Factories and warehouses need loads carried between work cells without a driver and without tracks in the floor. They need an autonomous mobile robot base: a low, battery-powered carrier that finds its own way among people. Each customer bolts a different superstructure on top (racks, conveyors, cabinets) with M6 or M8 screws at positions that we can't foresee.

It works indoors on dry, smooth floors with door thresholds and gentle ramps. It shares narrow aisles with people on foot, so it must see them ahead and to both sides, and stop in time. It is loaded through a ten-hour shift and moves about half of that time. A robot with a flat battery blocks an aisle, so one person must be able to roll it away.

The charging docks are already chosen. Each gives 24 V and 20 A through two domed, sprung contacts that point up, 56 mm apart across the robot, with their free tips 40 mm above the floor.

The maker is a sheet-metal and machining shop that also welds. It can't pay for press dies for large panels at this volume, and one fitter builds each robot.

| Target or limit | Value |
|---|---|
| Yearly volume | 600 |
| Payload | 250 kg |
| Top speed, loaded | 1.2 m/s |
| Aisle in which it turns round on the spot | 1,200 mm wide |
| Overall width, everything included | 850 mm at most |
| Height of the load face (controls and aerials may stand above it) | 430 mm at most |
| Mass with battery | 180 kg at most |
| Run time, loaded | 10 h |
| Recharge | 4 h |
| Thresholds, loaded | 10 mm |
| Ramps, loaded | 3 % |
| Stop from top speed, from detection to standstill | 1 m at most |
| Supply | 24 V |
| Protection | IP20 |

**Design reasoning**

**What the floor and the load ask**

I take 148 kg for the robot, so 398 kg loaded. A 3 % ramp needs 398 × 9.81 × 0.03 = 117 N, and rolling at an assumed 2 % needs 78 N. With two driven wheels of 200 mm that is about 10 N m each. Stopping asks for more. Braking at 1.0 m/s² takes 398 N, or 20 N m a wheel (21 with the rotor and gears), and 515 N when running down the ramp. Grip and braking size the drive, not climbing.

**Turning inside the aisle**

A drive axle at one end with casters at the other is simpler. But with the axle 300 mm off the middle of a body 963 mm long and 690 mm wide, the far corner sweeps a circle of 1,709 mm. So the two driven wheels stand on one line near mid-length, with a swivel caster near each corner. A rectangular body 690 mm wide would still sweep 1,199 mm. Cutting its corners at 35 degrees brings the circle down to 1,050 mm.

**Keeping grip whatever the payload**

Six wheels on a rigid frame would leave a drive wheel hanging over any dip. The casters are therefore rigid and carry the payload, and each drive wheel is sprung to about 500 N, with 15 mm of travel up and down. At a friction of 0.7 the pair pulls 700 N. Together they press with 1,000 N against an empty weight of 1,450 N, so the casters stay down.

A swing arm is the usual suspension. With a 150 mm arm pivoted at axle height, braking would change the wheel's load by 199 × 100 / 150 = 133 N. Instead each gearmotor slides on two upright 25 mm rods, so braking leaves the load alone. The price is bush load. The springs' middle lies 34 mm behind the axle, and each rod's two bushes sit 60 mm apart, so at the grip limit a bush sees (350 × 113 + 384 × 34) / 60 / 2 + 350 / 4 = 530 N lengthwise and 500 × 67 / 60 / 2 = 280 N sideways, together about 600 N. A hard bump that puts 1,950 N on the buffer sets the spacing. The ball bushes hold 1,670 N static, and 40 mm apart they would see about 1,900 N; at 60 mm it is 1,900 × 40 / 60 = 1,270 N, to be tested. The lugs can grow only upward, so each side has its own gear case.

Two springs of 3.1 N/mm, compressed by 62 mm, give 384 N; the gearmotor's weight adds the rest. Over the tall lugs they are 63 mm long, and 48 mm at the top of the travel; their coils close at 35 mm. Rubber buffers on a lift rod end the travel. Running that rod's nut down by 20 mm takes up the droop and raises the wheel a few millimetres clear, so a dead robot rolls on its casters.

**A gearmotor in half the robot's width**

At 1.2 m/s the wheel turns at 115 rpm. A ratio of 25 puts the motor at 2,865 rpm. One gear pair of module 1.25 with an 18-tooth pinion would need a wheel of 562 mm. Two stages of 18:90 fold back on themselves, so motor and wheel share one axis. The motor gives 1.4 × 25 × 0.94 = 33 N m at the wheel continuously, and the drive's current limit allows 60 N m.

At that peak the last pinion carries 12 / 0.01125 = 1,070 N. On an 18 mm face that is about 150 MPa at the tooth root, which suits case-hardened 16MnCr5. The wheel's key presses on its aluminium hub with 4,800 / (12 × 3) = 133 MPa, about half of yield. The outer axle bearing lies inside the wheel, and the inner one just behind it. A 2 N m spring-applied brake on the motor shaft holds 50 N m at the wheel, more than the tread can pass to the floor.

The gear case is milled from 6061 plate and is also the sliding carriage. Each lug is bored for both its bushes in one pass, because they must line up. The lugs reach 20 mm further up than down, so the left and right cases differ.

**Two spines and a battery between them**

Two 5 mm S235 side plates, 224 mm apart, run the length of the robot. Floors, ties, bulkheads and 8 mm caster decks tab into them and are welded. A machined casting would need patterns; laser-cut plates locate themselves by 30 mm tabs with 0.5 mm of play. Where position matters after welding, holes are drilled in a jig.

The 19 kg battery lies between the spines and slides in from the rear on acetal rails. Loading it from above would mean lifting off the customer's superstructure. It plugs into a socket that floats 2 mm each way, so its pins don't locate 19 kg.

Above it come ties, an electronics tray and three slotted 40 mm bars under a 5 mm top plate, which brings the load face to 383 mm. The bars sit on flanges bent out from the spines. Slots let a superstructure be fixed anywhere along them. If the whole payload leans to one side, each bar puts 817 N on its flange, about 77 MPa at the bend when spread over 116 mm.

**Seeing people, and stopping**

The safety scanner hangs head down behind a slot that runs round the nose and along both sides. It sees about 40 degrees behind square on each side. The spines and front bulkheads are notched to keep out of its plane. A second laser under the nose watches for low objects.

On a detection the motors brake at 1.0 m/s²: 0.15 s of response takes 0.18 m and braking takes 1.2² / 2 = 0.72 m. One second later the contactors and brakes drop out, whatever the drives do. With that delay and 0.1 s for the brakes to close, a drive that fails to brake would cost 1.25 × 1.2 + 0.41 = 1.9 m. So the safety controller reads both wheels' speed, and drops the contactors and brakes early if it hasn't fallen after 0.1 s. The field at full speed is 2 m all the same, in case an encoder fails too.

**Skins without press tools**

The skins are 4 mm 5052 aluminium, laser-cut and powder-coated. Bends and large rolled radii form the ends, and the sides are flat. Seam plates stand 1.5 mm behind them, and shims fill that gap. Only the light diffuser and the tread need moulds.

**Cables on moving carriages**

Each carriage has one motor cable and one cable shared by brake and encoder. Both hang in free loops and rise through clips on the spine. The light discs' leads have slack, so that a side skin can be drawn off and unplugged.

**Building and servicing it**

The fitter builds each gearmotor on the bench and slides it up its rods from below. Then come the wheels, sensors, electronics, bars and skins, the battery and its door, and last the top plate. A wheel comes off with one bolt once its side skin, held by four screws, is away and its lift nut is run down.

**Check against the brief**

- Volume, 600: cut, bent, welded and machined parts and small moulds suit it, but the hours for each robot are still to be added up.
- Payload, 250 kg: met if the three bars share it and its centre is no more than 160 mm to one side. Evenly shared, the casters carry about 74 kg each; if two take it all, 148 kg of their 200. With a wheel swung outward, the 8 mm deck then sees 1,452 × 151 × 6 / (235 × 64) = 87 MPa, against 235 at yield. Fatigue of its stitched weld to the spine isn't worked out yet.
- Speed, 1.2 m/s: met at 24 V, with 2,865 of the motor's 3,000 rpm. At 22 V, the battery's lower limit, rated torque leaves 3,000 × 22 / 24 = 2,750 rpm, or 1.15 m/s; whether the lighter cruising torque allows 2,865 must be read from the motor's curve, and tested.
- Aisle, 1,200 mm: the body fits, at 1,050 mm. But the walls are then 75 mm away, inside the scanner's 0.2 m creep field, and would stop it; a field for turning must be set out.
- Width, 850 mm: met, 728 mm over the side stop buttons.
- Load face, 430 mm: met, 383 mm.
- Mass, 180 kg: the design figure is 148 kg, and the pieces as drawn may add about 10 kg to that: 158 kg, which meets it. To be weighed.
- Run time, 10 h: 1,728 Wh allows 173 W. I estimate 158 W: 91 W for controls, lights, brakes and coils, and half of 78 × 1.2 / 0.7 = 134 W for driving, with nothing drawn by the superstructure. The rear scanners will add 10 W. To be tested with them. Starts, ramps and ageing aren't counted, and a 3 % loss of capacity would use up the margin. As the recharge leaves no room for a larger battery, the loads must be cut.
- Recharge, 4 h: 72 Ah / 20 A = 3.6 h at best. 4 h leaves the robot 2 A while docked (72 / 18 = 4 h) and hardly any taper. Its controls and lights draw more than 2 A, and with all of them on a full charge would miss 4 h. So the control board cuts the computer, lasers and lights at the dock until the battery is full: with an assumed 1 A left, 72 / 19 = 3.8 h before taper; the whole charge is to be timed. The pads feed the battery directly, and it needs about 29 V to fill: the buyer has yet to confirm that the dock's 24 V is nominal.
- Threshold, 10 mm: missed from rest. The front casters need about 1,452 × 0.65 = 940 N and the treads give 700. It should cross at 0.25 m/s or more; to be tested. Stopped against one, the robot must back off and take a run. This stays open: larger casters or more load on the treads must be worked out.
- Ramp, 3 %: met, 10 N m a wheel against 33.
- Stop, 1 m: met while the drives work, 0.18 + 0.72 = 0.90 m, on the level and down the ramp. At 1.4 m/s² the ramp would take 674 of the treads' 700 N, and a 15 mm dip leaves only 570 N; at 1.0 m/s² it takes 398 + 117 = 515 N. Grip must still be tested on real floors. The brakes, dropping after 1 s, catch the last 0.2 m/s. If a drive fails to brake, or its encoder dies, the safety controller sets the brakes after 0.1 s. With 0.1 s for them to close, that is 0.35 × 1.2 + 0.41 = 0.83 m, and 0.42 + 0.72 × 398 / (700 − 117) = 0.91 m down the ramp; to be tested. If both encoders die at once it is missed: 1.9 m, and 2.0 m down the ramp, where the 2 m field has nothing to spare and must grow.
- Dock: spacing and height met. The pads lie 36 mm above the floor and press the contacts down by 4 mm. Their edges are square and may catch, so they need lead-ins; how they ride on to the domes is to be tested.
- Supply, 24 V: met. IP20: missed, as the underside is open for 178 mm between the two floors, and 12.5 mm is allowed. A cover must be added there, and smaller gaps, such as the 50 mm in front of the charge block, must be closed too.
- Rolling away when flat: met on the level, at 78 N, but both side skins must come off to reach the lift nuts. Whether eight screws will do in a blocked aisle must be asked of the buyer.

Some weak spots remain. Rigid casters can lift on uneven floors. In a 15 mm dip a wheel's load falls to about 407 N, which on a ramp leaves braking only 55 N to spare. Only range sensors without a safety rating look backward, and nothing watches the flanks behind the scanner's view: the need to see people to both sides is missed there. The safety controller therefore stops the robot if a wheel runs backward faster than 0.1 m/s, so that in a turn on the spot the corners sweep round at 0.1 × 525 / 297 = 0.18 m/s at most. In a curve, its limit of 0.2 m/s between the wheels keeps the tail from swinging out faster than 0.2 × 473 / 594 = 0.16 m/s. The price is that at top speed no curve can be tighter than 1.2 × 0.594 / 0.2 = 3.6 m. The battery fills the middle of the tail, so a safety scanner must go in each rear corner; their room above the casters and their view along the flanks have to be worked out, and their 10 W leave 5 of the 173. Fixing points off the three bars are missed, and need cross rails. The top plate has no holes over the bars: the customer drills it, and takes it off to place the slot nuts.

The model that follows doesn't have the rear scanners, and they hold up its release.

design.py (build123d, millimetres) builds the pieces and their assembly, and ends with product, the parts list, where each made piece names the folder of its shop programs. Its other words: bodies: what moves as one, the first standing still; joins: how the copies of a body hold; joints: a tree, each at 0 in the pose drawn; stops: copies that meet at the end of a range; couples: gears, screws, belts and cables; rolls: how it runs on the floor; springs: their two ends; cables: drawn only; order: each copy with the way it comes from, and how far; show: about six seconds of the product at work; along: threaded on before the wire is fixed; carries: the load of its use; yearly: how many are made in a year; spec: the ratings, loads, sizes and flows of such a product; drives: what moves each axis; tools: tool points with their payload. Part 1 of 5:

FILE: design.py
"""Base for 250 kg: two sprung drive wheels, four casters, a welded chassis in aluminium skins.

The nose points to -y and +x is the robot's left. The origin is on the floor between the drive wheels.
"""

import functools
import math

from build123d import *


# ---- Outside
HALF_W, NOSE, TAIL, HEIGHT = 345, -490, 473, 383
FLAT_HALF, CHAMFER = 188, 35  # half the flat nose and tail, and the angle of the corner faces
CHEEK_R, NOSE_R, HIP_R = 90, 20, 36
SKIN, SKIRT, SKIN_TOP, SEAM = 4, 44, 380, 1
UPPER_LEAN, LOWER_LEAN = 4, 2.5
SLOT_LOW, SLOT_HIGH, SLOT_END, SLOT_R = 181, 210, -124, 8
FRONT_SEAM, REAR_SEAM = (-184, -215), (213, 251)  # y at the ends and in the middle of each arc
NOTCH_TOP, NOTCH_HALF, NOTCH_R = 76, (117, 135), 12
STOP_Y, STOP_Z, TONGUE_R, STOP_NOTCH_R = -184, 286, 35, 24
SIDE_SCREWS = [(-166, 361), (198, 361), (-166, 64), (198, 64)]
UPPER_SCREWS, LOWER_SCREWS, REAR_SCREWS = [(-210, 361), (-236, 233)], [(-210, 64), (-236, 161)], [(237, 361), (237, 64)]
NOSE_SCREW_X, UPPER_NOSE_UP, LOWER_NOSE_DOWN = 165, (27, 67), 29  # along each nose face, from the slot
TAIL_SCREW_Z = (100, 340)
TOP_T, TOP_GAP = 5, 1
TOP_SCREWS = [(s * x, y) for s in (1, -1) for x, y in ((317, -202), (317, 0), (317, 202), (236, -404), (236, 404), (50, -447), (50, 447))]
LINER, WALL_T, WALL_Y, WALL_HALF, WALL_LAND = 3, 2, -345, 45, 8  # the slot's floor, roof and back wall
FLOOR_SCREWS = [(324, -269), (324, -329), (145, -450)]
DISC_Z, DISC_R, DISC_EDGE, DISC_WALL, COVER_R, COVER_T = 212, 107, 4.5, 2, 89, 1.5
DISC_SCREWS, DISC_PLUG_UP, DISC_PLUG_HOLE, DISC_STUD = 84, 66, 24, 10
GASKET_D, GASKET_W, GASKET_T, GASKET_ROOM = 174, 4, 3, 2  # foam, squeezed by a third
AERIAL_X, AERIAL_Y, AERIAL_H, AERIAL_NUT = 111, 416, 105, 2
PANEL_Y, PANEL_W, PANEL_D, PANEL_T, PANEL_BEVEL, PANEL_HOLES = 352, 176, 86, 3, 1.5, (164, 74)
SCREEN, SCREEN_X = (72, 55), -7
KEY_AT, OFF_AT, ON_AT, RELEASE_AT, PANEL_STOP_AT = (-63, 25), (-63, 0), (-63, -25), (53, 23), (55, -14)
DOOR_HALF, DOOR_TOP, HINGE_Z, LOCK_AT = 118, 282, (95, 235), (-70, 256)
HINGE_L, HINGE_W, HINGE_T, HINGE_K, HINGE_HOLES = 50, 30, 1.1, 4.6, (8.8, 34)
LOCK_L, CAM_L, CAM_T, CAM_OFFSET, KEEPER = 16, 35, 2, 4, (44, 18, 2.5)  # the cam laps 15 and clears the keeper by 0.7
RANGERS, RANGER_EYE, RANGER_PITCH, RANGER_FLANGE = [(158, 200), (0, 312), (-158, 200)], 16, 32, 4

# ---- Chassis, a steel weldment
PLATE, BEND_R, DECK_T, RING_T, RING_W = 5, 5, 8, 8, 44
TAB, TAB_PLAY = 4.5, 0.5  # locating tabs end just under the far face
SPINE_X, SPINE_LOW, SPINE_TOP, BAR_SEAT, SEAT_HALF, SEAT_REACH = 112, 48, 322, 338, 305, 48
BAY_X = SPINE_X + PLATE
RING_Z = HEIGHT - TOP_T - RING_T
SHIM_T = 1.5  # the skins pass over the seam plates with this gap, which shims then fill
SEAM_X = HALF_W - SKIN - SHIM_T - PLATE
BACK_Y = TAIL - SKIN - PLATE
ARCH, ARCH_TOP, ARCH_R = (-84, 52), 170, 30
GAP_LOW, GAP_HIGH, GAP_END, GAP_X = 174, 217, -274, 242  # the chassis keeps out of the scan plane
FRONT_WING, REAR_WING, WING_LOW, WING_TABS = -185, 200, 84, (120, 270)
STOP_ROOM = 24
FRONT_FLOOR, FRONT_FLOOR_Z, FRONT_FLOOR_TOP, FRONT_FLOOR_TABS = (-384, -104), 80, 135, (-330, -230)
BATTERY_FLOOR_Z, BATTERY_FLOOR_TABS, BATTERY_STOP = 58, (110, 400), 128
SILL, RETAINER_HALF, RETAINER_TOP, RETAINER_T, RETAINER_SCREW_X, RETAINER_PAD_Z = (15, 12), 80, 100, 4, 60, 85
WELD_NUTS = {6: (11, 5, 8), 8: (14, 6.5, 10.5)}  # DIN 929: across flats, height, hole for the pilot
TIE_Y, TIE_Z, TIE_W, TIE_SCREWS = (-130, 115), 272, 30, 160
CASTER_X, CASTER_FRONT, CASTER_REAR, DECK_X, DECK_TABS = 230, -290, 310, 332, (-50, 70)
BAR, BAR_L, BAR_Y, BAR_SCREW_X, BAR_SLOT = 40, 560, (-280, 0, 280), 144, 12.5
BAR_HOLE = 7
GROMMETS, GROMMET_D = [(-20, 298), (350, 298)], 25

# ---- Casters, top plate 100 x 85 with holes at 80 x 60
CASTER_D, CASTER_W, CASTER_H, CASTER_TRAIL, CASTER_HOLES, CASTER_T, CASTER_HUB = 125, 37, 155, 38, (80, 60), 3, 44

# ---- Drive wheel
WHEEL_D, WHEEL_W, WHEEL_X, RIM_D, RIM_T = 200, 50, 272, 156, 6
AXLE_Z = WHEEL_D / 2
WHEEL_DISH, WHEEL_BOSS, WHEEL_HOLES, WHEEL_HOLE_D = 9, 48, 96, 26
WASHER_D, WASHER_T = 40, 8  # bridges the hub's bore, so that the bolt clamps hub, sleeves, bearings and gear

# ---- Drive module; each *_X is a distance from the robot's middle plane
MODULE, PINION, GEAR, BACKLASH = 1.25, 18, 90, 0.06  # two stages of 5:1
CENTRES = MODULE * (PINION + GEAR) / 2
LID_X, CASE_X, CASE_FLOOR_X, CASE_END_X = 185, 201, 243, 259
CASE_SPAN, CASE_HALF, CASE_R, CASE_FILLET, GEAR_ROOM = (-68, 135.5), 66, 18, 9, 60
LID_SCREWS = [(x, s * y) for x, y in ((-52, 52), (CENTRES / 2, 58), (CENTRES + 52, 52)) for s in (1, -1)]
DOWELS = [(-59, 34), (CENTRES + 59, -34)]
HOUSING_X, HOUSING_L, HOUSING_D, HOUSING_FLANGE, HOUSING_PCD, FLANGE_T, CASE_EYE = 251, 47, 62, 90, 76, 8, 53
AXLE_X, AXLE_END_X, AXLE_D, AXLE_HEAD, AXLE_TAP = 217.5, 321, 25, 32, 22
SLEEVE_D, SLEEVE_L, SEAL_D, SEAL_W = 30, 9, 47, 7
OUT_GEAR_X, OUT_GEAR_W, OUT_GEAR_L, OUT_HUB_D = 221, 18, 21, 44
LAY_GEAR_X, LAY_GEAR_W, LAY_HUB_D, LAY_SEAT_D, LAY_PINION_X = 202.5, 12, 32, 17, (219, 241)
GEAR_HOLES, GEAR_HOLE_D, SHOULDER_D = 72, 20, 19
AXLE_BEARING, LAY_BEARING, FRONT_BEARING, REAR_BEARING = (25, 52, 15), (15, 32, 9), (17, 35, 10), (12, 28, 8)
BEARING_PRESS, HOUSING_PRESS, HOUSING_SLIP, LEAD_IN = 0.01, 0.02, 0.02, 0.5  # m5 journals; in the axle housing an N7 seat outboard and a G7 seat inboard
CIRCLIP_D, CIRCLIP_T, CIRCLIP_GROOVE = 55, 2, 2.15  # DIN 472 for a bore of 52
END_PLAY = 0.3  # behind the axle housing's spigot and the layshaft's floating bearing
AXLE_KEY, LAY_KEY, BRAKE_KEY = (8, 7, 20, 4, 3.3), (5, 5, 12, 3, 2.3), (3, 3, 10, 1.8, 1.4)  # DIN 6885: width, height, length, depth in shaft and hub
MOTOR_X, MOTOR_D, MOTOR_WALL, MOTOR_FLANGE, MOTOR_PCD, MOTOR_PILOT, PILOT_DEEP, LID_EYE = 130, 95, 11, 118, 106, 91, 2, 30
STATOR_X, STATOR_D, STATOR_L, STATOR_BORE, WINDING_D, WINDING_L = 163, 85, 13, 63, 81, 5.5
ROTOR_X, ROTOR_L, ROTOR_BORE, ROTOR_SEAT, ROTOR_PRESS = 161, 17, 51, 16, 0.03
MOTOR_LIP, WAVE_H, MOTOR_EYE, ROTOR_KEY_X = 2, 1.4, 24, 171
GLAND_X, GLAND_D, GLAND_HIGH, GLAND_NOSE, MOTOR_CABLE = 152, 16, 22, 30, 10  # M16 x 1.5 elbow, for 3 x 4 mm2
REAR_BEARING_X = MOTOR_X + MOTOR_LIP + WAVE_H
MOTOR_PINION_X, SHAFT_X = (201, 215.5), 69
BRAKE_D, BRAKE_L, BRAKE_PCD, BRAKE_BORE, BRAKE_EYE, BRAKE_KEY_X = 76, 37, 66, 10, 19, 118
BRAKE_X = MOTOR_X - BRAKE_L
BRAKE_HUB_AF, BRAKE_HUB_L, BRAKE_SHOULDER = 16, 14, 11.5  # the brake's hub sits between a shoulder and a circlip, and its disc floats on the hexagon
HUB_GROOVE_D, HUB_GROOVE_W, HUB_CIRCLIP_T = 9.6, 1.1, 1  # DIN 471 for a shaft of 10
BRAKE_HUB_X = BRAKE_KEY_X - BRAKE_HUB_L / 2
HUB_GROOVE_X = BRAKE_HUB_X - HUB_GROOVE_W
READER_PLATE_T, READER_EYE, READER_SCREWS, READER_PEGS, PEG_D = 6, 12, (27.7, 14), (16, 13), 2
ENCODER_BORE, ENCODER_SCREW_Z, FLAT_DEEP, FLAT_L = 8, 14, 0.5, 6
ENCODER_X = BRAKE_X - READER_PLATE_T
RECESS_D, RECESS_DEEP = 23, 1.5  # running clearance for the encoder's ring in the reader plate
CUP_X, CUP_D, CUP_T, CUP_R, CUP_SEAT, CUP_SCREW_X = 64.5, 86, 1.5, 5, 9, 134.5  # the cover over brake and encoder; its diameter and radius are inside
CUP_SOCKET_Y, CUP_SOCKET_HOLE, SIGNAL_CABLE = 22, 12.2, 6  # M12 x 1.5 panel socket; brake and encoder share it and its cable
READER_LEAD, BRAKE_LEAD, BRAKE_LEAD_HOLE, ELBOW_H, ELBOW_REACH = (-22, 0), (0, -26), 11, 15, 30

# ---- Suspension: each gearmotor slides on two upright rods
# Both wheels pull 700 N at a friction of 0.7, with any payload. With 250 kg that starts the casters over 4 mm; a 10 mm step is taken at 0.25 m/s or more.
TRAVEL, GUIDE_D, GUIDE_X, GUIDE_OFF, GUIDE_TAP = 15, 25, 230, 30, 16
GUIDE_Y = (CASE_SPAN[0] - GUIDE_OFF, CASE_SPAN[1] + GUIDE_OFF)
BUSH_D, BUSH_L, BUSH_GAP, LUG_REACH, LUG_R = 35, 40, 20, 24, 6
LUG_LOW, LUG_HIGH = 37, 57  # how far the lugs reach below and above the axle
BUSH_Z = AXLE_Z - LUG_LOW + BUSH_L  # the top of a lug's lower bush, which is flush, to leave the buffer its stroke; the upper stands out and centres the spring
SPRING_D, SPRING_WIRE, SPRING_COILS, SPRING_FREE = 43, 3.5, 8, 125  # 3.1 N/mm; two, with the gearmotor's weight, give 500 N at the tread
SPRING_SEAT = AXLE_Z + LUG_HIGH
BRACKET_SPAN, BRACKET_R, SHELF_Z, SHELF_REACH = (-128.5, 196), 10, 220, 146
LEDGE_Z, LEDGE_W, LEDGE_REACH, FOOT_W, FOOT_SCREW_X = 43, ARCH[0] - BRACKET_SPAN[0], 72, 32, (150, 174)
BRACKET_Y = (GUIDE_Y[0] - 8, GUIDE_Y[1] + 8)
BRACKET_STUDS = [(BRACKET_Y[0] + k * (BRACKET_Y[1] - BRACKET_Y[0]) / 3, 190) for k in range(4)]
BRACKET_SCREWS = [(y, z) for y in BRACKET_Y for z in (96, 143)]
# The lift rod's buffers end the travel. Its nut, run down 20, lifts the wheel clear, so that a robot without power rolls on its casters.
LIFT_X, LIFT_Y, LIFT_Z = 251, CENTRES / 2, AXLE_Z + CASE_HALF
ROD_D, ROD_STUD, ROD_THREAD, ROD_TOP, ROD_HOLE, PILLAR_D, TOMMY_D, TOMMY_Z = 8, 12, 36, 264, 11, 18, 5, 15
BUFFER_D, BUFFER_BORE, BUFFER_T, BUFFER_WASHER = 19, 7.7, 8, 2  # rubber of 80 Shore A
SHELF_TOP = SHELF_Z + PLATE
BUMP_Z, DROOP_Z = SHELF_Z - TRAVEL - BUFFER_T, SHELF_TOP + TRAVEL
# The wheel guard reaches from the shelf to 3 short of the side skin; its y counts from the lift rod
FENDER_X, FENDER_L, FENDER_T, FENDER_LIP, FENDER_NOTCH = (243, HALF_W - SKIN - 3), 300, 2, 14, 30
FENDER_SCREW_X, FENDER_SCREWS = 252, (-95, -35, 35, 95)

# ---- Sensors
SCANNER_Y, SCANNER_TOP, SCANNER_CAP, SCANNER_NECK = -420, 272, 100, 60
SCANNER_SCREWS, CRADLE_Y, CRADLE = [(s * 50, y) for s in (1, -1) for y in (-20, 60)], 22, (196, 116)
ANGLE_X, ANGLE_H, ANGLE_SCREW_Z, ANGLE_PITCH, CRADLE_SCREWS = 72, 48, 38, 76, (170, 60)
LOW_LASER_Y, LOW_LASER_Z, LOW_LASER_PLUG, SCANNER_PLUG = -426, 47, (20, 95), (97, -25)
GUARD_T, GUARD_Z, GUARD_HALF, GUARD_SIDE, GUARD_LIP, LIP_HALF, LIP_H, LIP_R = 2, 33, 39, 52, 75, 32, 11, 3
GUARD_H, GUARD_SCREW_Z, MOUNT_T, MOUNT_H, MOUNT_SCREWS, LASER_SCREWS = 79, (88, 104), 12, 55, (12, 112), (22, 125)

# ---- Supply and controls
BATTERY, BATTERY_Y = (200, 380, 175), 79
RAIL_W, RAIL_H, RAIL_LIP, RAIL_L, RAIL_X, RAIL_SCREW_X, RAIL_SCREWS = 32, 7, 10, 364, 78, 11, (-130, 0, 130)
RAIL_RAMP, RAIL_LAND, RAIL_FLARE, RAIL_TOE = 28, 5, 35, 0.5  # lead-ins of 13 and 14 degrees
BATTERY_Z = BATTERY_FLOOR_Z + PLATE + RAIL_H
# The rails' lips and the two keepers stop the battery after 1 mm; its socket floats 2 mm each way, so the pins carry no load
HOLD_GAP, HOLD_X, HOLD_Y, HOLD_L, HOLD_T, HOLD_H, HOLD_SCREW_Z, HOLD_PITCH, HOLD_TAB, HOLD_ANGLE = 1, 82, 275, 230, 4, 31, 22, 190, 28, 20
HOLD_Z = BATTERY_Z + BATTERY[2] + HOLD_GAP
BATTERY_SOCKET_Z, SOCKET_NOSE, SOCKET_BODY, SOCKET_HOLES, SOCKET_PLAY = 120, (44, 24, 14), (56, 28, 30), 78, 1
SOCKET_FLOAT, SOCKET_FLANGE, FLOAT_D, FLOAT_L, FLOAT_HEAD, FLOAT_THREAD = 2, 4, 6, 4.3, 15, 4.5
PIN_D, PIN_REACH, PIN_X = 8, 12, 12  # the socket's two power pins stand as deep in its nose as in the battery
MAIN_FUSE_Z, MAIN_FUSE_HOLES, MAIN_FUSE_STUD, MAIN_FUSE_H = 172, 88, 20, 24
CHARGE_Y, CHARGE_BLOCK, CHARGE_SCREWS, PAD, PAD_X, PAD_SCREWS = 380, (140, 70, 18), (120, 44), (36, 60, 4), 28, 30
PAD_SLEEVE_D, PAD_SLEEVE_HOLE, PAD_WASHER_T, CHARGE_CLIP_Y = 9, 8.8, 1.2, (150, 260)
SPEAKER_Y, SPEAKER_HOLES = -148, 63
CONTACTOR_Y, CONTACTOR_X, CONTACTOR_HOLES, FUSE_Y, FUSE_HOLES, FUSE_STUDS = -228, (70, 0, -70), 60, -318, 130, (-46, -28, 35)
BRANCH_FUSES, EARTH_AT = (-13, -1, 11), (44, -276)  # fuses for charging, controls and the dock's sense line
DUMP_X, DUMP_Y, DUMP_L, DUMP_HOLES, DUMP_FOOT = 78, -146, 50, (21.4, 39.7), 2.5
TRAY, TRAY_HALF, TRAY_Z, STANDOFF_H, PCB = (-235, 285), 108, TIE_Z + DECK_T, 8, 1.6
BOARD_Z = TRAY_Z + SKIN + STANDOFF_H
DRIVE_BOARD, DRIVE_BOARD_AT, DRIVE_BOARD_HOLES = (100, 130), [(53, -165), (-53, -165)], (90, 120)
CONTROL_BOARD, CONTROL_BOARD_Y, CONTROL_BOARD_HOLES, CONTROL_MIDDLE = (200, 130), 10, (190, 120), 42
LIGHT_BOARD_R, LIGHT_SPACER = 104.5, 0.8
TRAY_WINDOW, WINDOW_HALF, NOTCH_X = (-95, -62), 60, 80
DRIVE_PLUGS = {"supply": (0, -54), "motor": (0, 52), "signals": (-44, -22), "link": (44, -22), "dump": (28, -60)}
FRONT_PLUGS = {"right drive": -76, "battery": -56, "coil 1": -41, "coil 2": -25, "supply": -9, "low laser": 3, "scanner": 22, "coil 3": 46, "left drive": 76}
REAR_PLUGS = {"right ranger": -77, "computer": 0, "panel": 40, "middle ranger": 63, "left ranger": 77}
PLUG_ROW, SIDE_PLUG_PITCH, PLUG_H, POWER_PLUG_H, POWER_PITCH = 56, 12, 7, 28, 10
PAYLOAD_PLUG, PAYLOAD_SOCKET, SOCKET_L, SOCKET_H, SOCKET_DEEP = (-91, 14), (24, 318), 8, 12, 7
PANEL_SOCKET, PANEL_SOCKET_X = (30, 22, 14), 112
# P-clips: bore, place of the cable, and the way to the screw; along y on each spine, along x under the ties
CLIP_Z, SPINE_CLIPS = 252, {"motor": (MOTOR_CABLE, -72, 1), "signals": (SIGNAL_CABLE, -87, -1)}
TIE_CLIPS = {"right lane": (8, -68, 1), "left lane": (5, 72, -1), "plus": (8, -33, 1), "minus": (8, 34, -1)}
STOP_CLIP = (170, -80)  # on each shelf; the light disc's lead is clipped under the wheel guard's front screw
COMPUTER, COMPUTER_Y, COMPUTER_HOLES = (160, 110, 44), 205, (180, 80)
SAFETY, SAFETY_AT, SAFETY_HOLES, SAFETY_LUG, SAFETY_GROMMET = (110, 80, 85), (97, 276), 122, 3, (10, 298)  # the safety controller, outside the left spine

CLEAR = {3: 3.4, 4: 4.5, 5: 5.5, 6: 6.6, 8: 9, 10: 11}
PITCH = {3: 0.5, 4: 0.7, 5: 0.8, 6: 1, 8: 1.25, 10: 1.5}
SUNK = 2.24  # a countersunk head's diameter over its thread's
UP, DOWN = (Align.CENTER, Align.CENTER, Align.MIN), (Align.CENTER, Align.CENTER, Align.MAX)
SIDES = (1, -1)


def tan(degrees):
    return math.tan(math.radians(degrees))


def clip_height(d):
    """From a P-clip's seat to its cable's axis."""
    return d / 2 + 2.3


def clip_screw(d, at=0, way=1):
    return at + way * max(d / 2 + 8.5, 11.5)


def both(points):
    """The points, and their mirror images across x = 0."""
    return [(s * p[0], *p[1:]) for s in SIDES for p in points]


def grid(dx, dy, x=0, y=0):
    return [(x + i * dx / 2, y + j * dy / 2) for i in SIDES for j in SIDES]


def circle_of(pcd, count, start=0):
    turns = [math.radians(start + k * 360 / count) for k in range(count)]
    return [(pcd / 2 * math.cos(a), pcd / 2 * math.sin(a)) for a in turns]


def face_at(origin, normal):
    """A place whose z stands out along normal."""
    return Plane(origin=origin, x_dir=(0, 1, 0) if normal[0] else (1, 0, 0), z_dir=normal).location


# Each nose face: origin on its outside at the slot's edge, z along its slope, y into the robot
UPPER_FACE = Plane(origin=(0, NOSE, SLOT_HIGH), x_dir=(1, 0, 0), z_dir=(0, tan(UPPER_LEAN), 1))
LOWER_FACE = Plane(origin=(0, NOSE, SLOT_LOW), x_dir=(1, 0, 0), z_dir=(0, -tan(LOWER_LEAN), 1))
WALL_SLOPE = (SLOT_END - 2 - WALL_Y) / (HALF_W - SKIN - 1 - WALL_HALF)


def upper_y(z, inside=0):
    return NOSE + (z - SLOT_HIGH) * tan(UPPER_LEAN) + inside / math.cos(math.radians(UPPER_LEAN))


def lower_y(z, inside=0):
    return NOSE + (SLOT_LOW - z) * tan(LOWER_LEAN) + inside / math.cos(math.radians(LOWER_LEAN))


def on_face(face, x, along, inside=0):
    """A place on a nose face, with z pointing out of the robot."""
    return face.location * Location((x, inside, along), (90, 0, 0))


UPPER_NOSE_PLACES = [(s * NOSE_SCREW_X, up) for s in SIDES for up in UPPER_NOSE_UP]
LOWER_NOSE_PLACES = [(s * NOSE_SCREW_X, -LOWER_NOSE_DOWN) for s in SIDES]
TAIL_PLACES = [face_at((s * NOSE_SCREW_X, TAIL, z), (0, 1, 0)) for s in SIDES for z in TAIL_SCREW_Z]
HINGE_X = DOOR_HALF + SEAM / 2
HINGE_SCREW_Z = [z + s * HINGE_HOLES[1] / 2 for z in HINGE_Z for s in SIDES]


def side_places(points):
    return [face_at((s * HALF_W, y, z), (s, 0, 0)) for s in SIDES for y, z in points]


# ---------------------------------------------------------------- Sketches and features that several pieces share


def outline(*corners):
    """A closed outline through (x, y) or (x, y, corner radius)."""
    with BuildSketch(mode=Mode.PRIVATE) as sketch:
        with BuildLine():
            Polyline(*[c[:2] for c in corners], close=True)
        make_face()
        for x, y, radius in (c for c in corners if len(c) > 2):
            fillet(sketch.vertices().sort_by_distance((x, y, 0))[0], radius)
    return sketch.sketch


def symmetric(*half):
    """An outline from its corners on the +x side."""
    return outline(*half, *[(-c[0], *c[1:]) for c in reversed(half) if c[0]])


def end_corners(y, way, inset, side_r):
    """The two +x corners of the nose (way 1) or tail (way -1) whose outside lies at y."""
    flat = FLAT_HALF - inset * tan(CHAMFER / 2)
    side = y + way * (inset + (HALF_W - inset - flat) * tan(CHAMFER))
    return [(flat, y + way * inset, max(NOSE_R - inset, 10)), (HALF_W - inset, side, max(side_r - inset, 10))]


def plan(inset):
    """The eight-sided plan at the top of the skins."""
    return symmetric(*end_corners(upper_y(RING_Z + RING_T), 1, inset, CHEEK_R), *end_corners(TAIL, -1, inset, HIP_R)[::-1])


def wrap(y, way, side_r, depth):
    """The section of a skin that wraps one end of the robot."""
    with BuildSketch(mode=Mode.PRIVATE) as section:
        add(symmetric(*end_corners(y, way, 0, side_r), (HALF_W, y + way * depth)))
        add(symmetric(*end_corners(y, way, SKIN, side_r), (HALF_W - SKIN, y + way * (depth + 1))), mode=Mode.SUBTRACT)
    return section.sketch


def between_seams(grow):
    """What the side skin covers, seen from the side, reaching grow past the middle of each seam."""
    middle, past = (SKIRT + SKIN_TOP) / 2, 10
    with BuildSketch(mode=Mode.PRIVATE) as area:
        with BuildLine():
            for (end, belly), way in ((FRONT_SEAM, -1), (REAR_SEAM, 1)):
                y = end + way * grow
                ThreePointArc((y, SKIRT), (belly + way * grow, middle), (y, SKIN_TOP))
            for z, out in ((SKIRT, -past), (SKIN_TOP, past)):
                Polyline((FRONT_SEAM[0] - grow, z), (FRONT_SEAM[0] - grow, z + out), (REAR_SEAM[0] + grow, z + out), (REAR_SEAM[0] + grow, z))
        make_face()
    return area.sketch


def flange(start, out, normal, t, reach, radius=None):
    """The section of a flange that leaves the flat at start along out, bends toward normal at the radius (or at t), and ends reach above the underside."""
    inner = radius or t
    outer = inner + t
    with BuildSketch(Plane(origin=start, x_dir=out, z_dir=Vector(out).cross(Vector(normal))), mode=Mode.PRIVATE) as section:
        with BuildLine():
            RadiusArc((0, 0), (outer, outer), -outer)
            Polyline((outer, outer), (outer, reach), (inner, reach), (inner, outer))
            RadiusArc((inner, outer), (0, t), inner)
            Line((0, t), (0, 0))
        make_face()
    return section.sketch


def lathe_section(*corners):
    """Half the section of a round piece, through (diameter, z) or (diameter, z, corner radius)."""
    return Plane.XZ * outline(*[(c[0] / 2, *c[1:]) for c in corners])


def drilled(d, depth, thread=0, thread_deep=0):
    """Half the section of a blind hole down from z = 0, with its drill point and its thread."""
    mouth = [(thread, 0), (thread, -thread_deep), (d, -thread_deep)] if thread else [(d, 0)]
    return lathe_section((0, 0), *mouth, (d, -depth), (0, -depth - d / 2 * tan(20)))


@functools.cache
def blind_thread(d, deep):
    """The room of a tapped blind hole, drilled three pitches deeper than its thread."""
    with BuildPart(mode=Mode.PRIVATE) as hole:
        revolve(drilled(d - PITCH[d], deep + 3 * PITCH[d], d, deep), Axis.Z)
    return hole.part


def lead_ins(part, *mouths):
    """The edges at the mouths of bores along z, each given by its diameter and height."""
    return part.edges().filter_by(GeomType.CIRCLE).filter_by(lambda e: any(abs(2 * e.radius - d) < 0.01 and abs(e.center().Z - z) < 0.01 for d, z in mouths))


@functools.cache
def teeth(count):
    """The outline of a 20 degree involute spur gear, with a tooth on +x."""
    pitch = MODULE * count / 2
    base, tip, root = pitch * math.cos(math.radians(20)), pitch + MODULE, pitch - 1.25 * MODULE
    involute = lambda r: math.tan(math.acos(base / r)) - math.acos(base / r)
    half = lambda r: (math.pi * MODULE / 2 - BACKLASH) / (2 * pitch) + involute(pitch) - involute(max(r, base))
    polar = lambda r, a: (r * math.cos(a), r * math.sin(a))
    low, step = max(base, root), 2 * math.pi / count
    radii = [low + (tip - low) * k / 4 for k in range(5)]
    edges = []
    for a in (k * step for k in range(count)):
        for s in SIDES:
            edges.append(Edge.make_spline([polar(r, a + s * half(r)) for r in radii]))
            if root < base:
                edges.append(Edge.make_line(polar(root, a + s * half(base)), polar(base, a + s * half(base))))
        edges.append(Edge.make_three_point_arc(polar(tip, a - half(tip)), polar(tip, a), polar(tip, a + half(tip))))
        edges.append(Edge.make_three_point_arc(polar(root, a + half(low)), polar(root, a + step / 2), polar(root, a + step - half(low))))
    return Face(Wire(edges))


def shaft_keyway(d, z, key):
    """The floor of a closed keyway on the +x side of a shaft."""
    with BuildSketch(Plane.YZ.offset(d / 2 - key[3]), mode=Mode.PRIVATE) as floor:
        with Locations((0, z)):
            SlotOverall(key[2], key[0], rotation=90)
    return floor.sketch


def hub_keyway(d, key):
    return outline((0, -key[0] / 2), (d / 2 + key[4], -key[0] / 2), (d / 2 + key[4], key[0] / 2), (0, key[0] / 2))


def raised(sketch, z):
    return Plane.XY.offset(z) * sketch


Z = (0, 0, 1)


# ---------------------------------------------------------------- Skins


def make_upper_front_skin():
    with BuildPart() as skin:
        extrude(UPPER_FACE * wrap(0, 1, CHEEK_R, 400), 220, both=True)
        with BuildSketch(Plane.YZ):  # from the side: slot, top edge, seam, and the tongue for the stop button
            add(outline((NOSE - 10, SLOT_HIGH), (0, SLOT_HIGH), (0, SKIN_TOP), (NOSE - 10, SKIN_TOP)))
            add(between_seams(SEAM / 2), mode=Mode.SUBTRACT)
            with Locations((STOP_Y - TONGUE_R, STOP_Z)):
                SlotCenterToCenter(2 * TONGUE_R, 2 * TONGUE_R)
        extrude(amount=HALF_W + 1, both=True, mode=Mode.INTERSECT)
        with Locations(*side_places(UPPER_SCREWS)):
            CounterSinkHole(CLEAR[5] / 2, SUNK * 5 / 2, SKIN + 1, 90)
        with Locations(*side_places([(STOP_Y, STOP_Z)])):
            Hole(22.3 / 2, SKIN + 1)  # IEC 60947 22 mm button
        with Locations(*[on_face(UPPER_FACE, *p) for p in UPPER_NOSE_PLACES]):
            Hole(7, SKIN + 1)  # the screw heads lie sunk in these
    return skin.part


def make_lower_front_skin():
    with BuildPart() as skin:
        extrude(LOWER_FACE * wrap(0, 1, CHEEK_R, 400), 220, both=True)
        with BuildSketch(Plane.YZ):
            add(outline((NOSE - 10, SKIRT), (0, SKIRT), (0, SLOT_LOW), (NOSE - 10, SLOT_LOW)))
            add(between_seams(SEAM / 2), mode=Mode.SUBTRACT)
        extrude(amount=HALF_W + 1, both=True, mode=Mode.INTERSECT)
        ledge = NOTCH_HALF[1] + 20
        notch = symmetric((ledge, SKIRT - 5), (ledge, SKIRT), (NOTCH_HALF[1], SKIRT, NOTCH_R), (NOTCH_HALF[0], NOTCH_TOP, NOTCH_R))
        extrude(Plane.XZ.offset(-NOSE) * notch, 20, both=True, mode=Mode.SUBTRACT)  # for the low laser
        with Locations(*side_places(LOWER_SCREWS), *[on_face(LOWER_FACE, *p) for p in LOWER_NOSE_PLACES]):
            CounterSinkHole(CLEAR[5] / 2, SUNK * 5 / 2, SKIN + 1, 90)
    return skin.part


def make_rear_skin():
    with BuildPart() as skin:
        extrude(raised(wrap(TAIL, -1, HIP_R, 300), SKIRT), SKIN_TOP - SKIRT, dir=Z)
        extrude(Plane.YZ * between_seams(SEAM / 2), HALF_W + 1, both=True, mode=Mode.SUBTRACT)
        doorway = symmetric((DOOR_HALF + SEAM, 0), (DOOR_HALF + SEAM, DOOR_TOP + SEAM, 7))
        extrude(Plane.XZ.offset(-TAIL) * doorway, 10, both=True, mode=Mode.SUBTRACT)
        with Locations(*side_places(REAR_SCREWS), *TAIL_PLACES):
            CounterSinkHole(CLEAR[5] / 2, SUNK * 5 / 2, SKIN + 1, 90)
        with Locations(*[face_at((x, TAIL, z), (0, 1, 0)) for x, z in RANGERS]):
            Hole(RANGER_EYE / 2 + 1, SKIN + 1)
        with Locations(*[face_at((HINGE_X + HINGE_HOLES[0], TAIL, z), (0, 1, 0)) for z in HINGE_SCREW_Z]):
            Hole(4 / 2, SKIN + 1)
    return skin.part


def make_left_side_skin():
    """Flat: x runs to the rear, y up, z out of the robot."""
    with BuildPart() as skin:
        with BuildSketch():
            add(between_seams(-SEAM / 2))
            add(outline((NOSE, SKIRT), (TAIL, SKIRT), (TAIL, SKIN_TOP), (NOSE, SKIN_TOP)), mode=Mode.INTERSECT)
            add(outline((NOSE, SLOT_LOW), (SLOT_END, SLOT_LOW, SLOT_R), (SLOT_END, SLOT_HIGH, SLOT_R), (NOSE, SLOT_HIGH)), mode=Mode.SUBTRACT)
            room = TONGUE_R + 2 * SEAM
            add(outline((NOSE, STOP_Z - room), (STOP_Y + room, STOP_Z - room, STOP_NOTCH_R), (STOP_Y + room, STOP_Z + room, STOP_NOTCH_R), (NOSE, STOP_Z + room)), mode=Mode.SUBTRACT)
            with Locations(*grid(DISC_SCREWS, DISC_SCREWS, 0, DISC_Z)):
                Circle(CLEAR[4] / 2, mode=Mode.SUBTRACT)
            with Locations((0, DISC_Z + DISC_PLUG_UP)):
                Circle(DISC_PLUG_HOLE / 2, mode=Mode.SUBTRACT)
        extrude(amount=SKIN, dir=Z)
        with Locations(*[(y, z, SKIN) for y, z in SIDE_SCREWS]):
            CounterSinkHole(CLEAR[5] / 2, SUNK * 5 / 2, counter_sink_angle=90)
    return skin.part


def mirrored(left):
    with BuildPart() as right:
        add(left)
        mirror(about=Plane.XY, mode=Mode.REPLACE)
    return right.part


def make_right_side_skin():
    return mirrored(make_left_side_skin())


def make_nose_tab():
    """Welded behind the upper nose; the sunk screws bear on it."""
    pitch = UPPER_NOSE_UP[1] - UPPER_NOSE_UP[0]
    with BuildPart() as tab:
        with BuildSketch():
            RectangleRounded(22, pitch + 26, 3)
            with GridLocations(1, pitch, 1, 2):
                Circle(CLEAR[5] / 2 + 0.25, mode=Mode.SUBTRACT)
        extrude(amount=SKIN)
    return tab.part


def wall_line(behind, end):
    """The slot's back wall on the +x side, out to x = end, or a line so far behind it."""
    bend = WALL_HALF - behind * math.tan(math.atan(WALL_SLOPE) / 2)
    return [(bend, WALL_Y + behind), (end, WALL_Y + behind + (end - bend) * WALL_SLOPE)]


def liner_outline(nose, inset):
    """Behind the front seam it keeps the shims' distance from the side skins."""
    bend, tip = wall_line(WALL_LAND, HALF_W - SKIN - SHIM_T)
    step = [(HALF_W - inset, FRONT_SEAM[1] - 15), (tip[0], FRONT_SEAM[1] - 5)]
    return symmetric(*end_corners(nose, 1, inset, CHEEK_R), *step, (*tip, 2), (*bend, 10))


def make_slot_floor():
    with BuildPart() as floor:
        with BuildSketch():
            add(liner_outline(lower_y(SLOT_LOW - LINER), SKIN + TOP_GAP))
            with Locations((0, SCANNER_Y)):
                Circle(SCANNER_CAP / 2 + 2, mode=Mode.SUBTRACT)
        extrude(amount=LINER, dir=Z)
        with Locations(*[(x, y, LINER) for x, y in both(FLOOR_SCREWS)]):
            CounterSinkHole(CLEAR[4] / 2, SUNK * 4 / 2, counter_sink_angle=90)
    return floor.part


def make_slot_roof():
    with BuildPart() as roof:
        with BuildSketch():
            add(liner_outline(upper_y(SLOT_HIGH + LINER), SKIN + 0.1))
            with Locations((0, SCANNER_Y + 100)):  # slides over the scanner's neck
                SlotCenterToCenter(200, SCANNER_NECK + 6, rotation=90, mode=Mode.SUBTRACT)
        extrude(amount=LINER, dir=Z)
    return roof.part


def make_slot_wall():
    bend, tip = wall_line(0, HALF_W - SKIN - SHIM_T)
    inner = wall_line(WALL_T, 0)[0]
    square = Vector(-WALL_SLOPE, 1).normalized() * WALL_T
    front, back = [(*bend, 2 * WALL_T), tip], [(tip[0] + square.X, tip[1] + square.Y), (*inner, WALL_T)]
    with BuildPart() as wall:
        extrude(symmetric(*front, *back), SLOT_HIGH - SLOT_LOW - TOP_GAP, dir=Z)
    return wall.part


def make_top_plate():
    with BuildPart() as top:
        with BuildSketch():
            add(plan(SKIN + TOP_GAP))
            with Locations((0, PANEL_Y)):
                RectangleRounded(PANEL_HOLES[0] - 12, PANEL_HOLES[1] + 2, 6, mode=Mode.SUBTRACT)
            with Locations(*grid(*PANEL_HOLES, 0, PANEL_Y)):
                Circle(3 / 2, mode=Mode.SUBTRACT)
            with Locations(*both([(AERIAL_X, AERIAL_Y)])):
                Circle(6.5 / 2, mode=Mode.SUBTRACT)  # RP-SMA bulkhead socket
        extrude(amount=TOP_T, dir=Z)
        with Locations(*[(x, y, TOP_T) for x, y in TOP_SCREWS]):
            CounterSinkHole(CLEAR[6] / 2, SUNK * 6 / 2, counter_sink_angle=90)
    return top.part


def panel_outline():
    return symmetric((PANEL_W / 2, -PANEL_D / 2, 7), (PANEL_W / 2, PANEL_D / 2, 7))


def panel_blank():
    with BuildPart() as panel:
        with BuildSketch():
            add(panel_outline())
            with Locations((SCREEN_X, 0)):
                RectangleRounded(SCREEN[0] + 0.6, SCREEN[1] + 0.6, 1.5, mode=Mode.SUBTRACT)
            with Locations(KEY_AT, OFF_AT, ON_AT, RELEASE_AT, PANEL_STOP_AT):
                Circle(16.2 / 2, mode=Mode.SUBTRACT)  # IEC 60947 16 mm buttons
        extrude(amount=PANEL_T, dir=Z)
        with Locations(*[(x, y, PANEL_T) for x, y in grid(*PANEL_HOLES)]):
            CounterSinkHole(CLEAR[3] / 2, SUNK * 3 / 2, counter_sink_angle=90)
    return panel.part


def make_panel_plate():
    with BuildPart() as panel:
        add(panel_blank())
        chamfer(panel.faces().sort_by(Axis.Z)[-1].outer_wire().edges(), PANEL_BEVEL)
    return panel.part


def make_battery_door():
    """Flat: x across, y up, z into the robot."""
    with BuildPart() as door:
        with BuildSketch():
            add(symmetric((DOOR_HALF, SKIRT, 6), (DOOR_HALF, DOOR_TOP, 6)))
            with BuildSketch(mode=Mode.SUBTRACT):  # 19 mm cam lock, with two flats
                with Locations(LOCK_AT):
                    Circle(19.2 / 2)
                    Rectangle(16.2, 20, mode=Mode.INTERSECT)
        extrude(amount=SKIN, dir=Z)
        with Locations(*[Location((HINGE_X - HINGE_HOLES[0], z, 0), (180, 0, 0)) for z in HINGE_SCREW_Z]):
            CounterSinkHole(3 / 2, CLEAR[4] / 2, counter_sink_angle=90)  # room for the part of the head that passes the leaf
    return door.part


# ---------------------------------------------------------------- Light discs

DISC_H = LIGHT_SPACER + PCB + DISC_STUD


def make_diffuser():
    foot, crown = 2 * DISC_R, 2 * COVER_R + 1
    top, seat, eye = DISC_H - 0.5, DISC_H - GASKET_ROOM, GASKET_D - 2 * GASKET_W - 2
    with BuildPart() as ring:
        revolve(lathe_section((foot, 0), (foot - 0.4, DISC_EDGE, 3), (crown, top), (GASKET_D + 3, top), (GASKET_D + 1.5, seat, 0.6), (eye, seat), (eye + 0.2, seat - DISC_WALL),
                              (crown + 6, seat - DISC_WALL, 2), (foot - 2 * DISC_WALL - 0.3, DISC_EDGE - 1.3, 1), (foot - 2 * DISC_WALL, 0)), Axis.Z)
    return ring.part


def make_disc_cover():
    with BuildPart() as cover:
        Cylinder(COVER_R, COVER_T, align=UP)
    return cover.part


def make_light_board():
    with BuildPart() as board:
        with BuildSketch():
            Circle(LIGHT_BOARD_R)
            with GridLocations(DISC_SCREWS, DISC_SCREWS, 2, 2):
                Circle(4.3 / 2, mode=Mode.SUBTRACT)
        extrude(amount=PCB)
    return board.part


# ---------------------------------------------------------------- Chassis, one weldment

TAB_W = 30
ANGLE_SCREWS = [(SCANNER_Y + CRADLE_Y + s * ANGLE_PITCH / 2, SCANNER_TOP - PLATE + ANGLE_SCREW_Z) for s in SIDES]
HOLD_SCREWS = [(HOLD_Y + s * HOLD_PITCH / 2, HOLD_Z + HOLD_SCREW_Z) for s in SIDES]
SAFETY_SCREWS = [(SAFETY_AT[0] + s * SAFETY_HOLES / 2, SAFETY_AT[1]) for s in SIDES]


def arch():
    """Room for the brake cover and the motor's cable."""
    return outline((ARCH[0], 0), (ARCH[1], 0), (ARCH[1], ARCH_TOP, ARCH_R), (ARCH[0], ARCH_TOP, ARCH_R))


def spine_plate():
    """Flat: x runs to the rear, y up, z out of the robot."""
    bend_z = BAR_SEAT - PLATE - BEND_R
    upper, lower = 2 * SKIN + PLATE, SKIN + PLATE
    along = [(y + dy, CASTER_H + DECK_T / 2, DECK_T) for y in (CASTER_FRONT,) for dy in (-DECK_TABS[0], -DECK_TABS[1])]
    along += [(CASTER_REAR + dy, CASTER_H + DECK_T / 2, DECK_T) for dy in DECK_TABS]
    along += [(y, FRONT_FLOOR_Z + PLATE / 2, PLATE) for y in FRONT_FLOOR_TABS] + [(y, BATTERY_FLOOR_Z + PLATE / 2, PLATE) for y in BATTERY_FLOOR_TABS]
    along += [(y, TIE_Z + DECK_T / 2, DECK_T) for y in TIE_Y]
    with BuildPart() as spine:
        with BuildSketch():
            add(outline((BACK_Y, SPINE_LOW), (BACK_Y, SPINE_TOP), (SEAT_HALF, SPINE_TOP), (SEAT_HALF, bend_z), (-SEAT_HALF, bend_z), (-SEAT_HALF, SPINE_TOP),
                        (upper_y(SPINE_TOP, upper), SPINE_TOP), (upper_y(GAP_HIGH, upper), GAP_HIGH), (GAP_END, GAP_HIGH, 10), (GAP_END, GAP_LOW, 10),
                        (lower_y(GAP_LOW, lower), GAP_LOW), (lower_y(125, lower), 125), (-430, FRONT_FLOOR_Z - 10, 20), (FRONT_WING, FRONT_FLOOR_Z - 10, 20), (-155, SPINE_LOW, 20)))
            add(arch(), mode=Mode.SUBTRACT)
            for y, z, t in along:
                with Locations((y, z)):
                    Rectangle(TAB_W + TAB_PLAY, t + TAB_PLAY, mode=Mode.SUBTRACT)
            with Locations(*[(y + PLATE / 2, z) for y in (FRONT_WING, REAR_WING) for z in WING_TABS]):
                Rectangle(PLATE + TAB_PLAY, TAB_W + TAB_PLAY, mode=Mode.SUBTRACT)
            with Locations((345, 222)):
                RectangleRounded(180, 70, 20, mode=Mode.SUBTRACT)
            with Locations(*ANGLE_SCREWS):  # the scanner is levelled in these
                SlotOverall(10, CLEAR[5], rotation=90, mode=Mode.SUBTRACT)
            with Locations(*[(clip_screw(*clip), CLIP_Z) for clip in SPINE_CLIPS.values()]):
                Circle(5 / 2, mode=Mode.SUBTRACT)
            with Locations(*HOLD_SCREWS):
                Circle(CLEAR[5] / 2, mode=Mode.SUBTRACT)
            with Locations(*GROMMETS):
                Circle(GROMMET_D / 2, mode=Mode.SUBTRACT)
            with Locations(*BRACKET_SCREWS):
                Circle(WELD_NUTS[8][2] / 2, mode=Mode.SUBTRACT)
        extrude(amount=PLATE, dir=Z)
        extrude(flange((0, bend_z, 0), (0, 1, 0), Z, PLATE, SEAT_REACH), SEAT_HALF, both=True)  # seat for the load bars
        with Locations(*[face_at((y, BAR_SEAT, BAR_SCREW_X - SPINE_X), (0, 1, 0)) for y in BAR_Y]):
            Hole(WELD_NUTS[6][2] / 2, PLATE + 1)
        with Locations((*PAYLOAD_SOCKET, PLATE)):
            Hole(12 / 2, PLATE + 1)  # M12 x 1.5 panel socket
    return spine.part


def make_left_spine():
    with BuildPart() as spine:
        add(spine_plate())
        for places, d in ((SAFETY_SCREWS, 4), ([SAFETY_GROMMET], GROMMET_D)):
            with Locations(*[(y, z, PLATE) for y, z in places]):
                Hole(d / 2, PLATE + 1)
    return spine.part


def make_right_spine():
    return mirrored(spine_plate())


def wing_outline(*outer_edge):
    """A bulkhead from the spine out to the skins, seen along the robot."""
    seat = BAR_SEAT - PLATE
    with BuildSketch(mode=Mode.PRIVATE) as wing:
        add(outline((BAY_X, WING_LOW), (SEAM_X, WING_LOW), *outer_edge, (SEAM_X, 340), (SEAM_X - 8, 348), (SEAM_X - 8, RING_Z), (290, RING_Z), (250, seat, 10), (BAY_X + 10, seat), (BAY_X, seat - 10)))
        with Locations(*[(BAY_X, z) for z in WING_TABS]):
            Rectangle(2 * TAB, TAB_W)
        with Locations((200, 272)):
            RectangleRounded(100, 70, 20, mode=Mode.SUBTRACT)
    return wing.sketch


def make_front_wing():
    slot = [(SEAM_X, GAP_LOW), (GAP_X, GAP_LOW, 10), (GAP_X, GAP_HIGH, 10), (SEAM_X, GAP_HIGH)]
    stop = [(SEAM_X, STOP_Z - STOP_ROOM), (275, STOP_Z - STOP_ROOM, 10), (275, STOP_Z + STOP_ROOM, 10), (SEAM_X, STOP_Z + STOP_ROOM)]
    with BuildPart() as wing:
        extrude(wing_outline(*slot, *stop), PLATE, dir=Z)
    return wing.part


def make_rear_wing():
    with BuildPart() as wing:
        extrude(wing_outline(), PLATE, dir=Z)
        with Locations((TOP_SCREWS[2][0], RING_Z)):
            Box(10, 16, PLATE, align=UP, mode=Mode.SUBTRACT)  # room for the tap under a top screw
    return wing.part


def caster_deck(caster_y, wing_y, end_y, standoffs=()):
    """y runs away from the drive wheels."""
    with BuildPart() as deck:
        with BuildSketch():
            add(outline((BAY_X, wing_y), (DECK_X, wing_y, 4), (DECK_X, caster_y + 50, 20), (175, end_y, 20), (BAY_X, end_y)))
            with Locations(*[(BAY_X, caster_y + dy) for dy in DECK_TABS]):
                Rectangle(2 * TAB, TAB_W)
            with Locations(*grid(*CASTER_HOLES, CASTER_X, caster_y)):
                Circle(8 / 2, mode=Mode.SUBTRACT)
            for x, y in standoffs:
                with Locations((x, -y)):
                    Circle(4 / 2, mode=Mode.SUBTRACT)
        extrude(amount=DECK_T / 2, both=True)
    return deck.part


def make_front_caster_deck():
    return caster_deck(-CASTER_FRONT, -FRONT_WING, 462, FLOOR_SCREWS)


def make_rear_caster_deck():
    return caster_deck(CASTER_REAR, REAR_WING + PLATE, 440)


def seam_plate(corners, screws, t=PLATE, hole=5):
    """Backs a seam between two skins; x runs to the rear, y up."""
    with BuildPart() as plate:
        with BuildSketch():
            add(outline(*[(*c, 4) for c in corners]))
            with Locations(*screws):
                Circle(hole / 2, mode=Mode.SUBTRACT)
        extrude(amount=t, dir=Z)
    return plate.part


SEAM_FRONT, SEAM_REAR, SEAM_LOW, SEAM_TOP, SHIM_HOLE = (-248, -148), (188, 258), 52, RING_Z - 1, 7


def upper_seam():
    (front, rear), low, high = SEAM_FRONT, STOP_Z - STOP_ROOM, STOP_Z + STOP_ROOM
    corners = [(front, GAP_HIGH), (rear, GAP_HIGH), (rear, SEAM_TOP), (front, SEAM_TOP), (front, high), (STOP_Y + STOP_ROOM - 4, high), (STOP_Y + STOP_ROOM - 4, low), (front, low)]
    return corners, [*UPPER_SCREWS, SIDE_SCREWS[0]]


def lower_seam():
    front, rear = SEAM_FRONT
    return [(front, SEAM_LOW), (rear, SEAM_LOW), (rear, GAP_LOW), (front, GAP_LOW)], [*LOWER_SCREWS, SIDE_SCREWS[2]]


def rear_seam():
    front, rear = SEAM_REAR
    return [(front, SEAM_LOW), (rear, SEAM_LOW), (rear, SEAM_TOP), (front, SEAM_TOP)], [*REAR_SCREWS, *SIDE_SCREWS[1::2]]


def make_upper_seam_plate():
    return seam_plate(*upper_seam())


def make_lower_seam_plate():
    return seam_plate(*lower_seam())


def make_rear_seam_plate():
    return seam_plate(*rear_seam())


def make_upper_shim():
    return seam_plate(*upper_seam(), SHIM_T, SHIM_HOLE)


def make_lower_shim():
    return seam_plate(*lower_seam(), SHIM_T, SHIM_HOLE)


def make_rear_shim():
    return seam_plate(*rear_seam(), SHIM_T, SHIM_HOLE)


END_HALF, LINTEL_Z = 178, DOOR_TOP - 6


def make_upper_nose_plate():
    """x across, y up the slope of the nose."""
    top = (RING_Z - SLOT_HIGH) / math.cos(math.radians(UPPER_LEAN)) + 2 * SKIN * tan(UPPER_LEAN)
    with BuildPart() as plate:
        with BuildSketch():
            add(symmetric((END_HALF, 10, 5), (END_HALF, 85, 20), (135, top)))
            with Locations((0, 85)):
                RectangleRounded(170, 95, 20, mode=Mode.SUBTRACT)
            with Locations(*UPPER_NOSE_PLACES):
                Circle(5 / 2, mode=Mode.SUBTRACT)
        extrude(amount=PLATE, dir=Z)
    return plate.part


def make_lower_nose_plate():
    with BuildPart() as plate:
        with BuildSketch():
            add(symmetric((END_HALF, -52, 5), (END_HALF, -8, 5)))
            with Locations(*LOWER_NOSE_PLACES):
                Circle(5 / 2, mode=Mode.SUBTRACT)
        extrude(amount=PLATE, dir=Z)
    return plate.part


def make_tail_plate():
    """x across, y up."""
    with BuildPart() as plate:
        with BuildSketch():
            add(symmetric((END_HALF + 3, SPINE_LOW, 5), (END_HALF + 3, RING_Z)))
            add(symmetric((SPINE_X, 0), (SPINE_X, LINTEL_Z, 6)), mode=Mode.SUBTRACT)
            with Locations(*both([(NOSE_SCREW_X, z) for z in TAIL_SCREW_Z])):
                Circle(5 / 2, mode=Mode.SUBTRACT)
            with Locations(*[(HINGE_X + HINGE_HOLES[0], z) for z in HINGE_SCREW_Z]):
                Circle(3 / 2, mode=Mode.SUBTRACT)
            with Locations(*[(x, z + s * RANGER_PITCH / 2) for x, z in RANGERS for s in SIDES]):
                Circle(4 / 2, mode=Mode.SUBTRACT)
            with Locations(*RANGERS):
                Circle(RANGER_EYE / 2 + 0.5, mode=Mode.SUBTRACT)
        extrude(amount=PLATE, dir=Z)
    return plate.part


def make_lock_keeper():
    with BuildPart() as keeper:
        with BuildSketch():
            RectangleRounded(*KEEPER[:2], 3)
        extrude(amount=KEEPER[2])
    return keeper.part


def make_top_frame():
    with BuildPart() as frame:
        with BuildSketch():
            add(plan(SKIN + 1.5))
            add(plan(SKIN + RING_W), mode=Mode.SUBTRACT)
            with Locations(*TOP_SCREWS):
                Circle(6 / 2, mode=Mode.SUBTRACT)
        extrude(amount=RING_T, dir=Z)
    return frame.part


def floor_outline(front, rear, tabs):
    """A plate between the spines, with its tabs."""
    with BuildSketch(mode=Mode.PRIVATE) as floor:
        add(symmetric((SPINE_X, front), (SPINE_X, rear)))
        with Locations(*[(0, y) for y in tabs]):
            Rectangle(2 * (SPINE_X + TAB), TAB_W)
    return floor.sketch

def make_front_floor():
    bend_y = FRONT_FLOOR[0] + PLATE + BEND_R
    with BuildPart() as floor:
        with BuildSketch():
            add(floor_outline(bend_y, FRONT_FLOOR[1], FRONT_FLOOR_TABS))
            with Locations((0, SPEAKER_Y), *[(x, SPEAKER_Y + y) for x, y in circle_of(42, 6)]):  # speaker grille
                Circle(7, mode=Mode.SUBTRACT)
            with Locations(*grid(SPEAKER_HOLES, SPEAKER_HOLES, 0, SPEAKER_Y)):
                Circle(4 / 2, mode=Mode.SUBTRACT)
            with Locations(*POWER_SCREWS):
                Circle(5 / 2, mode=Mode.SUBTRACT)
            with Locations(*DUMP_SCREWS):
                Circle(3 / 2, mode=Mode.SUBTRACT)
            with Locations(EARTH_AT):
                Circle(6 / 2, mode=Mode.SUBTRACT)
        extrude(amount=PLATE, dir=Z)
        extrude(flange((0, bend_y, 0), (0, -1, 0), Z, PLATE, FRONT_FLOOR_TOP - FRONT_FLOOR_Z), SPINE_X, both=True)
        for (x, z), d in ((MOUNT_SCREWS, CLEAR[5]), (LASER_SCREWS, 7)):
            with Locations(*[face_at((s * x, FRONT_FLOOR[0], z - FRONT_FLOOR_Z), (0, -1, 0)) for s in SIDES]):
                Hole(d / 2, PLATE + 1)
    return floor.part


POWER_SCREWS = [(x, CONTACTOR_Y + s * CONTACTOR_HOLES / 2) for x in CONTACTOR_X for s in SIDES] + both([(FUSE_HOLES / 2, FUSE_Y)])
DUMP_SCREWS = [(s * DUMP_X + j * DUMP_HOLES[0] / 2, DUMP_Y + j * DUMP_HOLES[1] / 2) for s in SIDES for j in SIDES]
RAIL_Y = BACK_Y - 2 - RAIL_L / 2
RAIL_PLACES = [(s * (RAIL_X + RAIL_SCREW_X), RAIL_Y + dy) for s in SIDES for dy in RAIL_SCREWS]


def make_battery_floor():
    bend_y = BATTERY_Y + BEND_R
    with BuildPart() as floor:
        with BuildSketch():
            add(floor_outline(bend_y, BACK_Y, BATTERY_FLOOR_TABS))
            opening = symmetric((PAD_X + 10, CHARGE_Y - 85, 10), (PAD_X + 10, CHARGE_Y + PAD_SCREWS / 2 + 10, 10))  # for the charging pads' terminals and cables
            add(opening, mode=Mode.SUBTRACT)
            with Locations(*RAIL_PLACES):
                Circle(4 / 2, mode=Mode.SUBTRACT)
            with Locations(*grid(*CHARGE_SCREWS, 0, CHARGE_Y), *both([(clip_screw(5, PAD_X), y) for y in CHARGE_CLIP_Y])):
                Circle(5 / 2, mode=Mode.SUBTRACT)
        extrude(amount=PLATE, dir=Z)
        extrude(flange((0, bend_y, 0), (0, -1, 0), Z, PLATE, BATTERY_STOP), SPINE_X, both=True)  # the battery's stop
        with BuildSketch(Plane.XZ.offset(-BATTERY_Y)):
            with Locations((0, BATTERY_SOCKET_Z - BATTERY_FLOOR_Z)):
                RectangleRounded(*[size + 2 * SOCKET_FLOAT + 1 for size in SOCKET_NOSE[:2]], 3)
                with GridLocations(SOCKET_HOLES, 1, 2, 1):
                    Circle(4 / 2)
            with Locations(*both([(MAIN_FUSE_HOLES / 2, MAIN_FUSE_Z - BATTERY_FLOOR_Z)])):
                Circle(5 / 2)
        extrude(amount=PLATE, mode=Mode.SUBTRACT)
    return floor.part


SILL_HALF, SILL_Z = SPINE_X - 0.5, BATTERY_FLOOR_Z - SILL[1] / 2


def make_battery_sill():
    """Under the floor's rear edge; it takes the retainer's screws."""
    with BuildPart() as sill:
        Box(2 * SILL_HALF, *SILL)
        with Locations(*[face_at((s * RETAINER_SCREW_X, SILL[0] / 2, 0), (0, 1, 0)) for s in SIDES]):
            Hole(5 / 2)
    return sill.part


def make_tie():
    with BuildPart() as tie:
        with BuildSketch():
            add(floor_outline(-TIE_W / 2 - 4, TIE_W / 2 + 4, [0]))
            with Locations(*both([(TIE_SCREWS / 2, 0)]), *[(clip_screw(*clip), 0) for clip in TIE_CLIPS.values()]):
                Circle(5 / 2, mode=Mode.SUBTRACT)
        extrude(amount=DECK_T, dir=Z)
    return tie.part


def bar_section():
    """40 x 40 profile with four 8 mm slots for M8 slot nuts."""
    with BuildSketch(mode=Mode.PRIVATE) as section:
        RectangleRounded(BAR, BAR, 3)
        lip, floor = BAR / 2 - 4.3, BAR / 2 - BAR_SLOT + 0.3
        with PolarLocations(0, 4):
            add(symmetric((4.1, BAR / 2 + 1), (4.1, lip), (10, lip), (10, lip - 2.5), (4.6, floor)), mode=Mode.SUBTRACT)
        Circle(6.8 / 2, mode=Mode.SUBTRACT)
    return section.sketch


def make_load_bar():
    with BuildPart() as bar:
        extrude(Plane.YZ * bar_section(), BAR_L / 2, both=True)
        with Locations(*both([(BAR_SCREW_X, 0, BAR / 2)])):
            CounterBoreHole(BAR_HOLE / 2, 5.5, BAR_SLOT)
    return bar.part


# ---------------------------------------------------------------- Suspension

FENDER_PLACES = [(FENDER_SCREW_X, LIFT_Y + y) for y in FENDER_SCREWS]
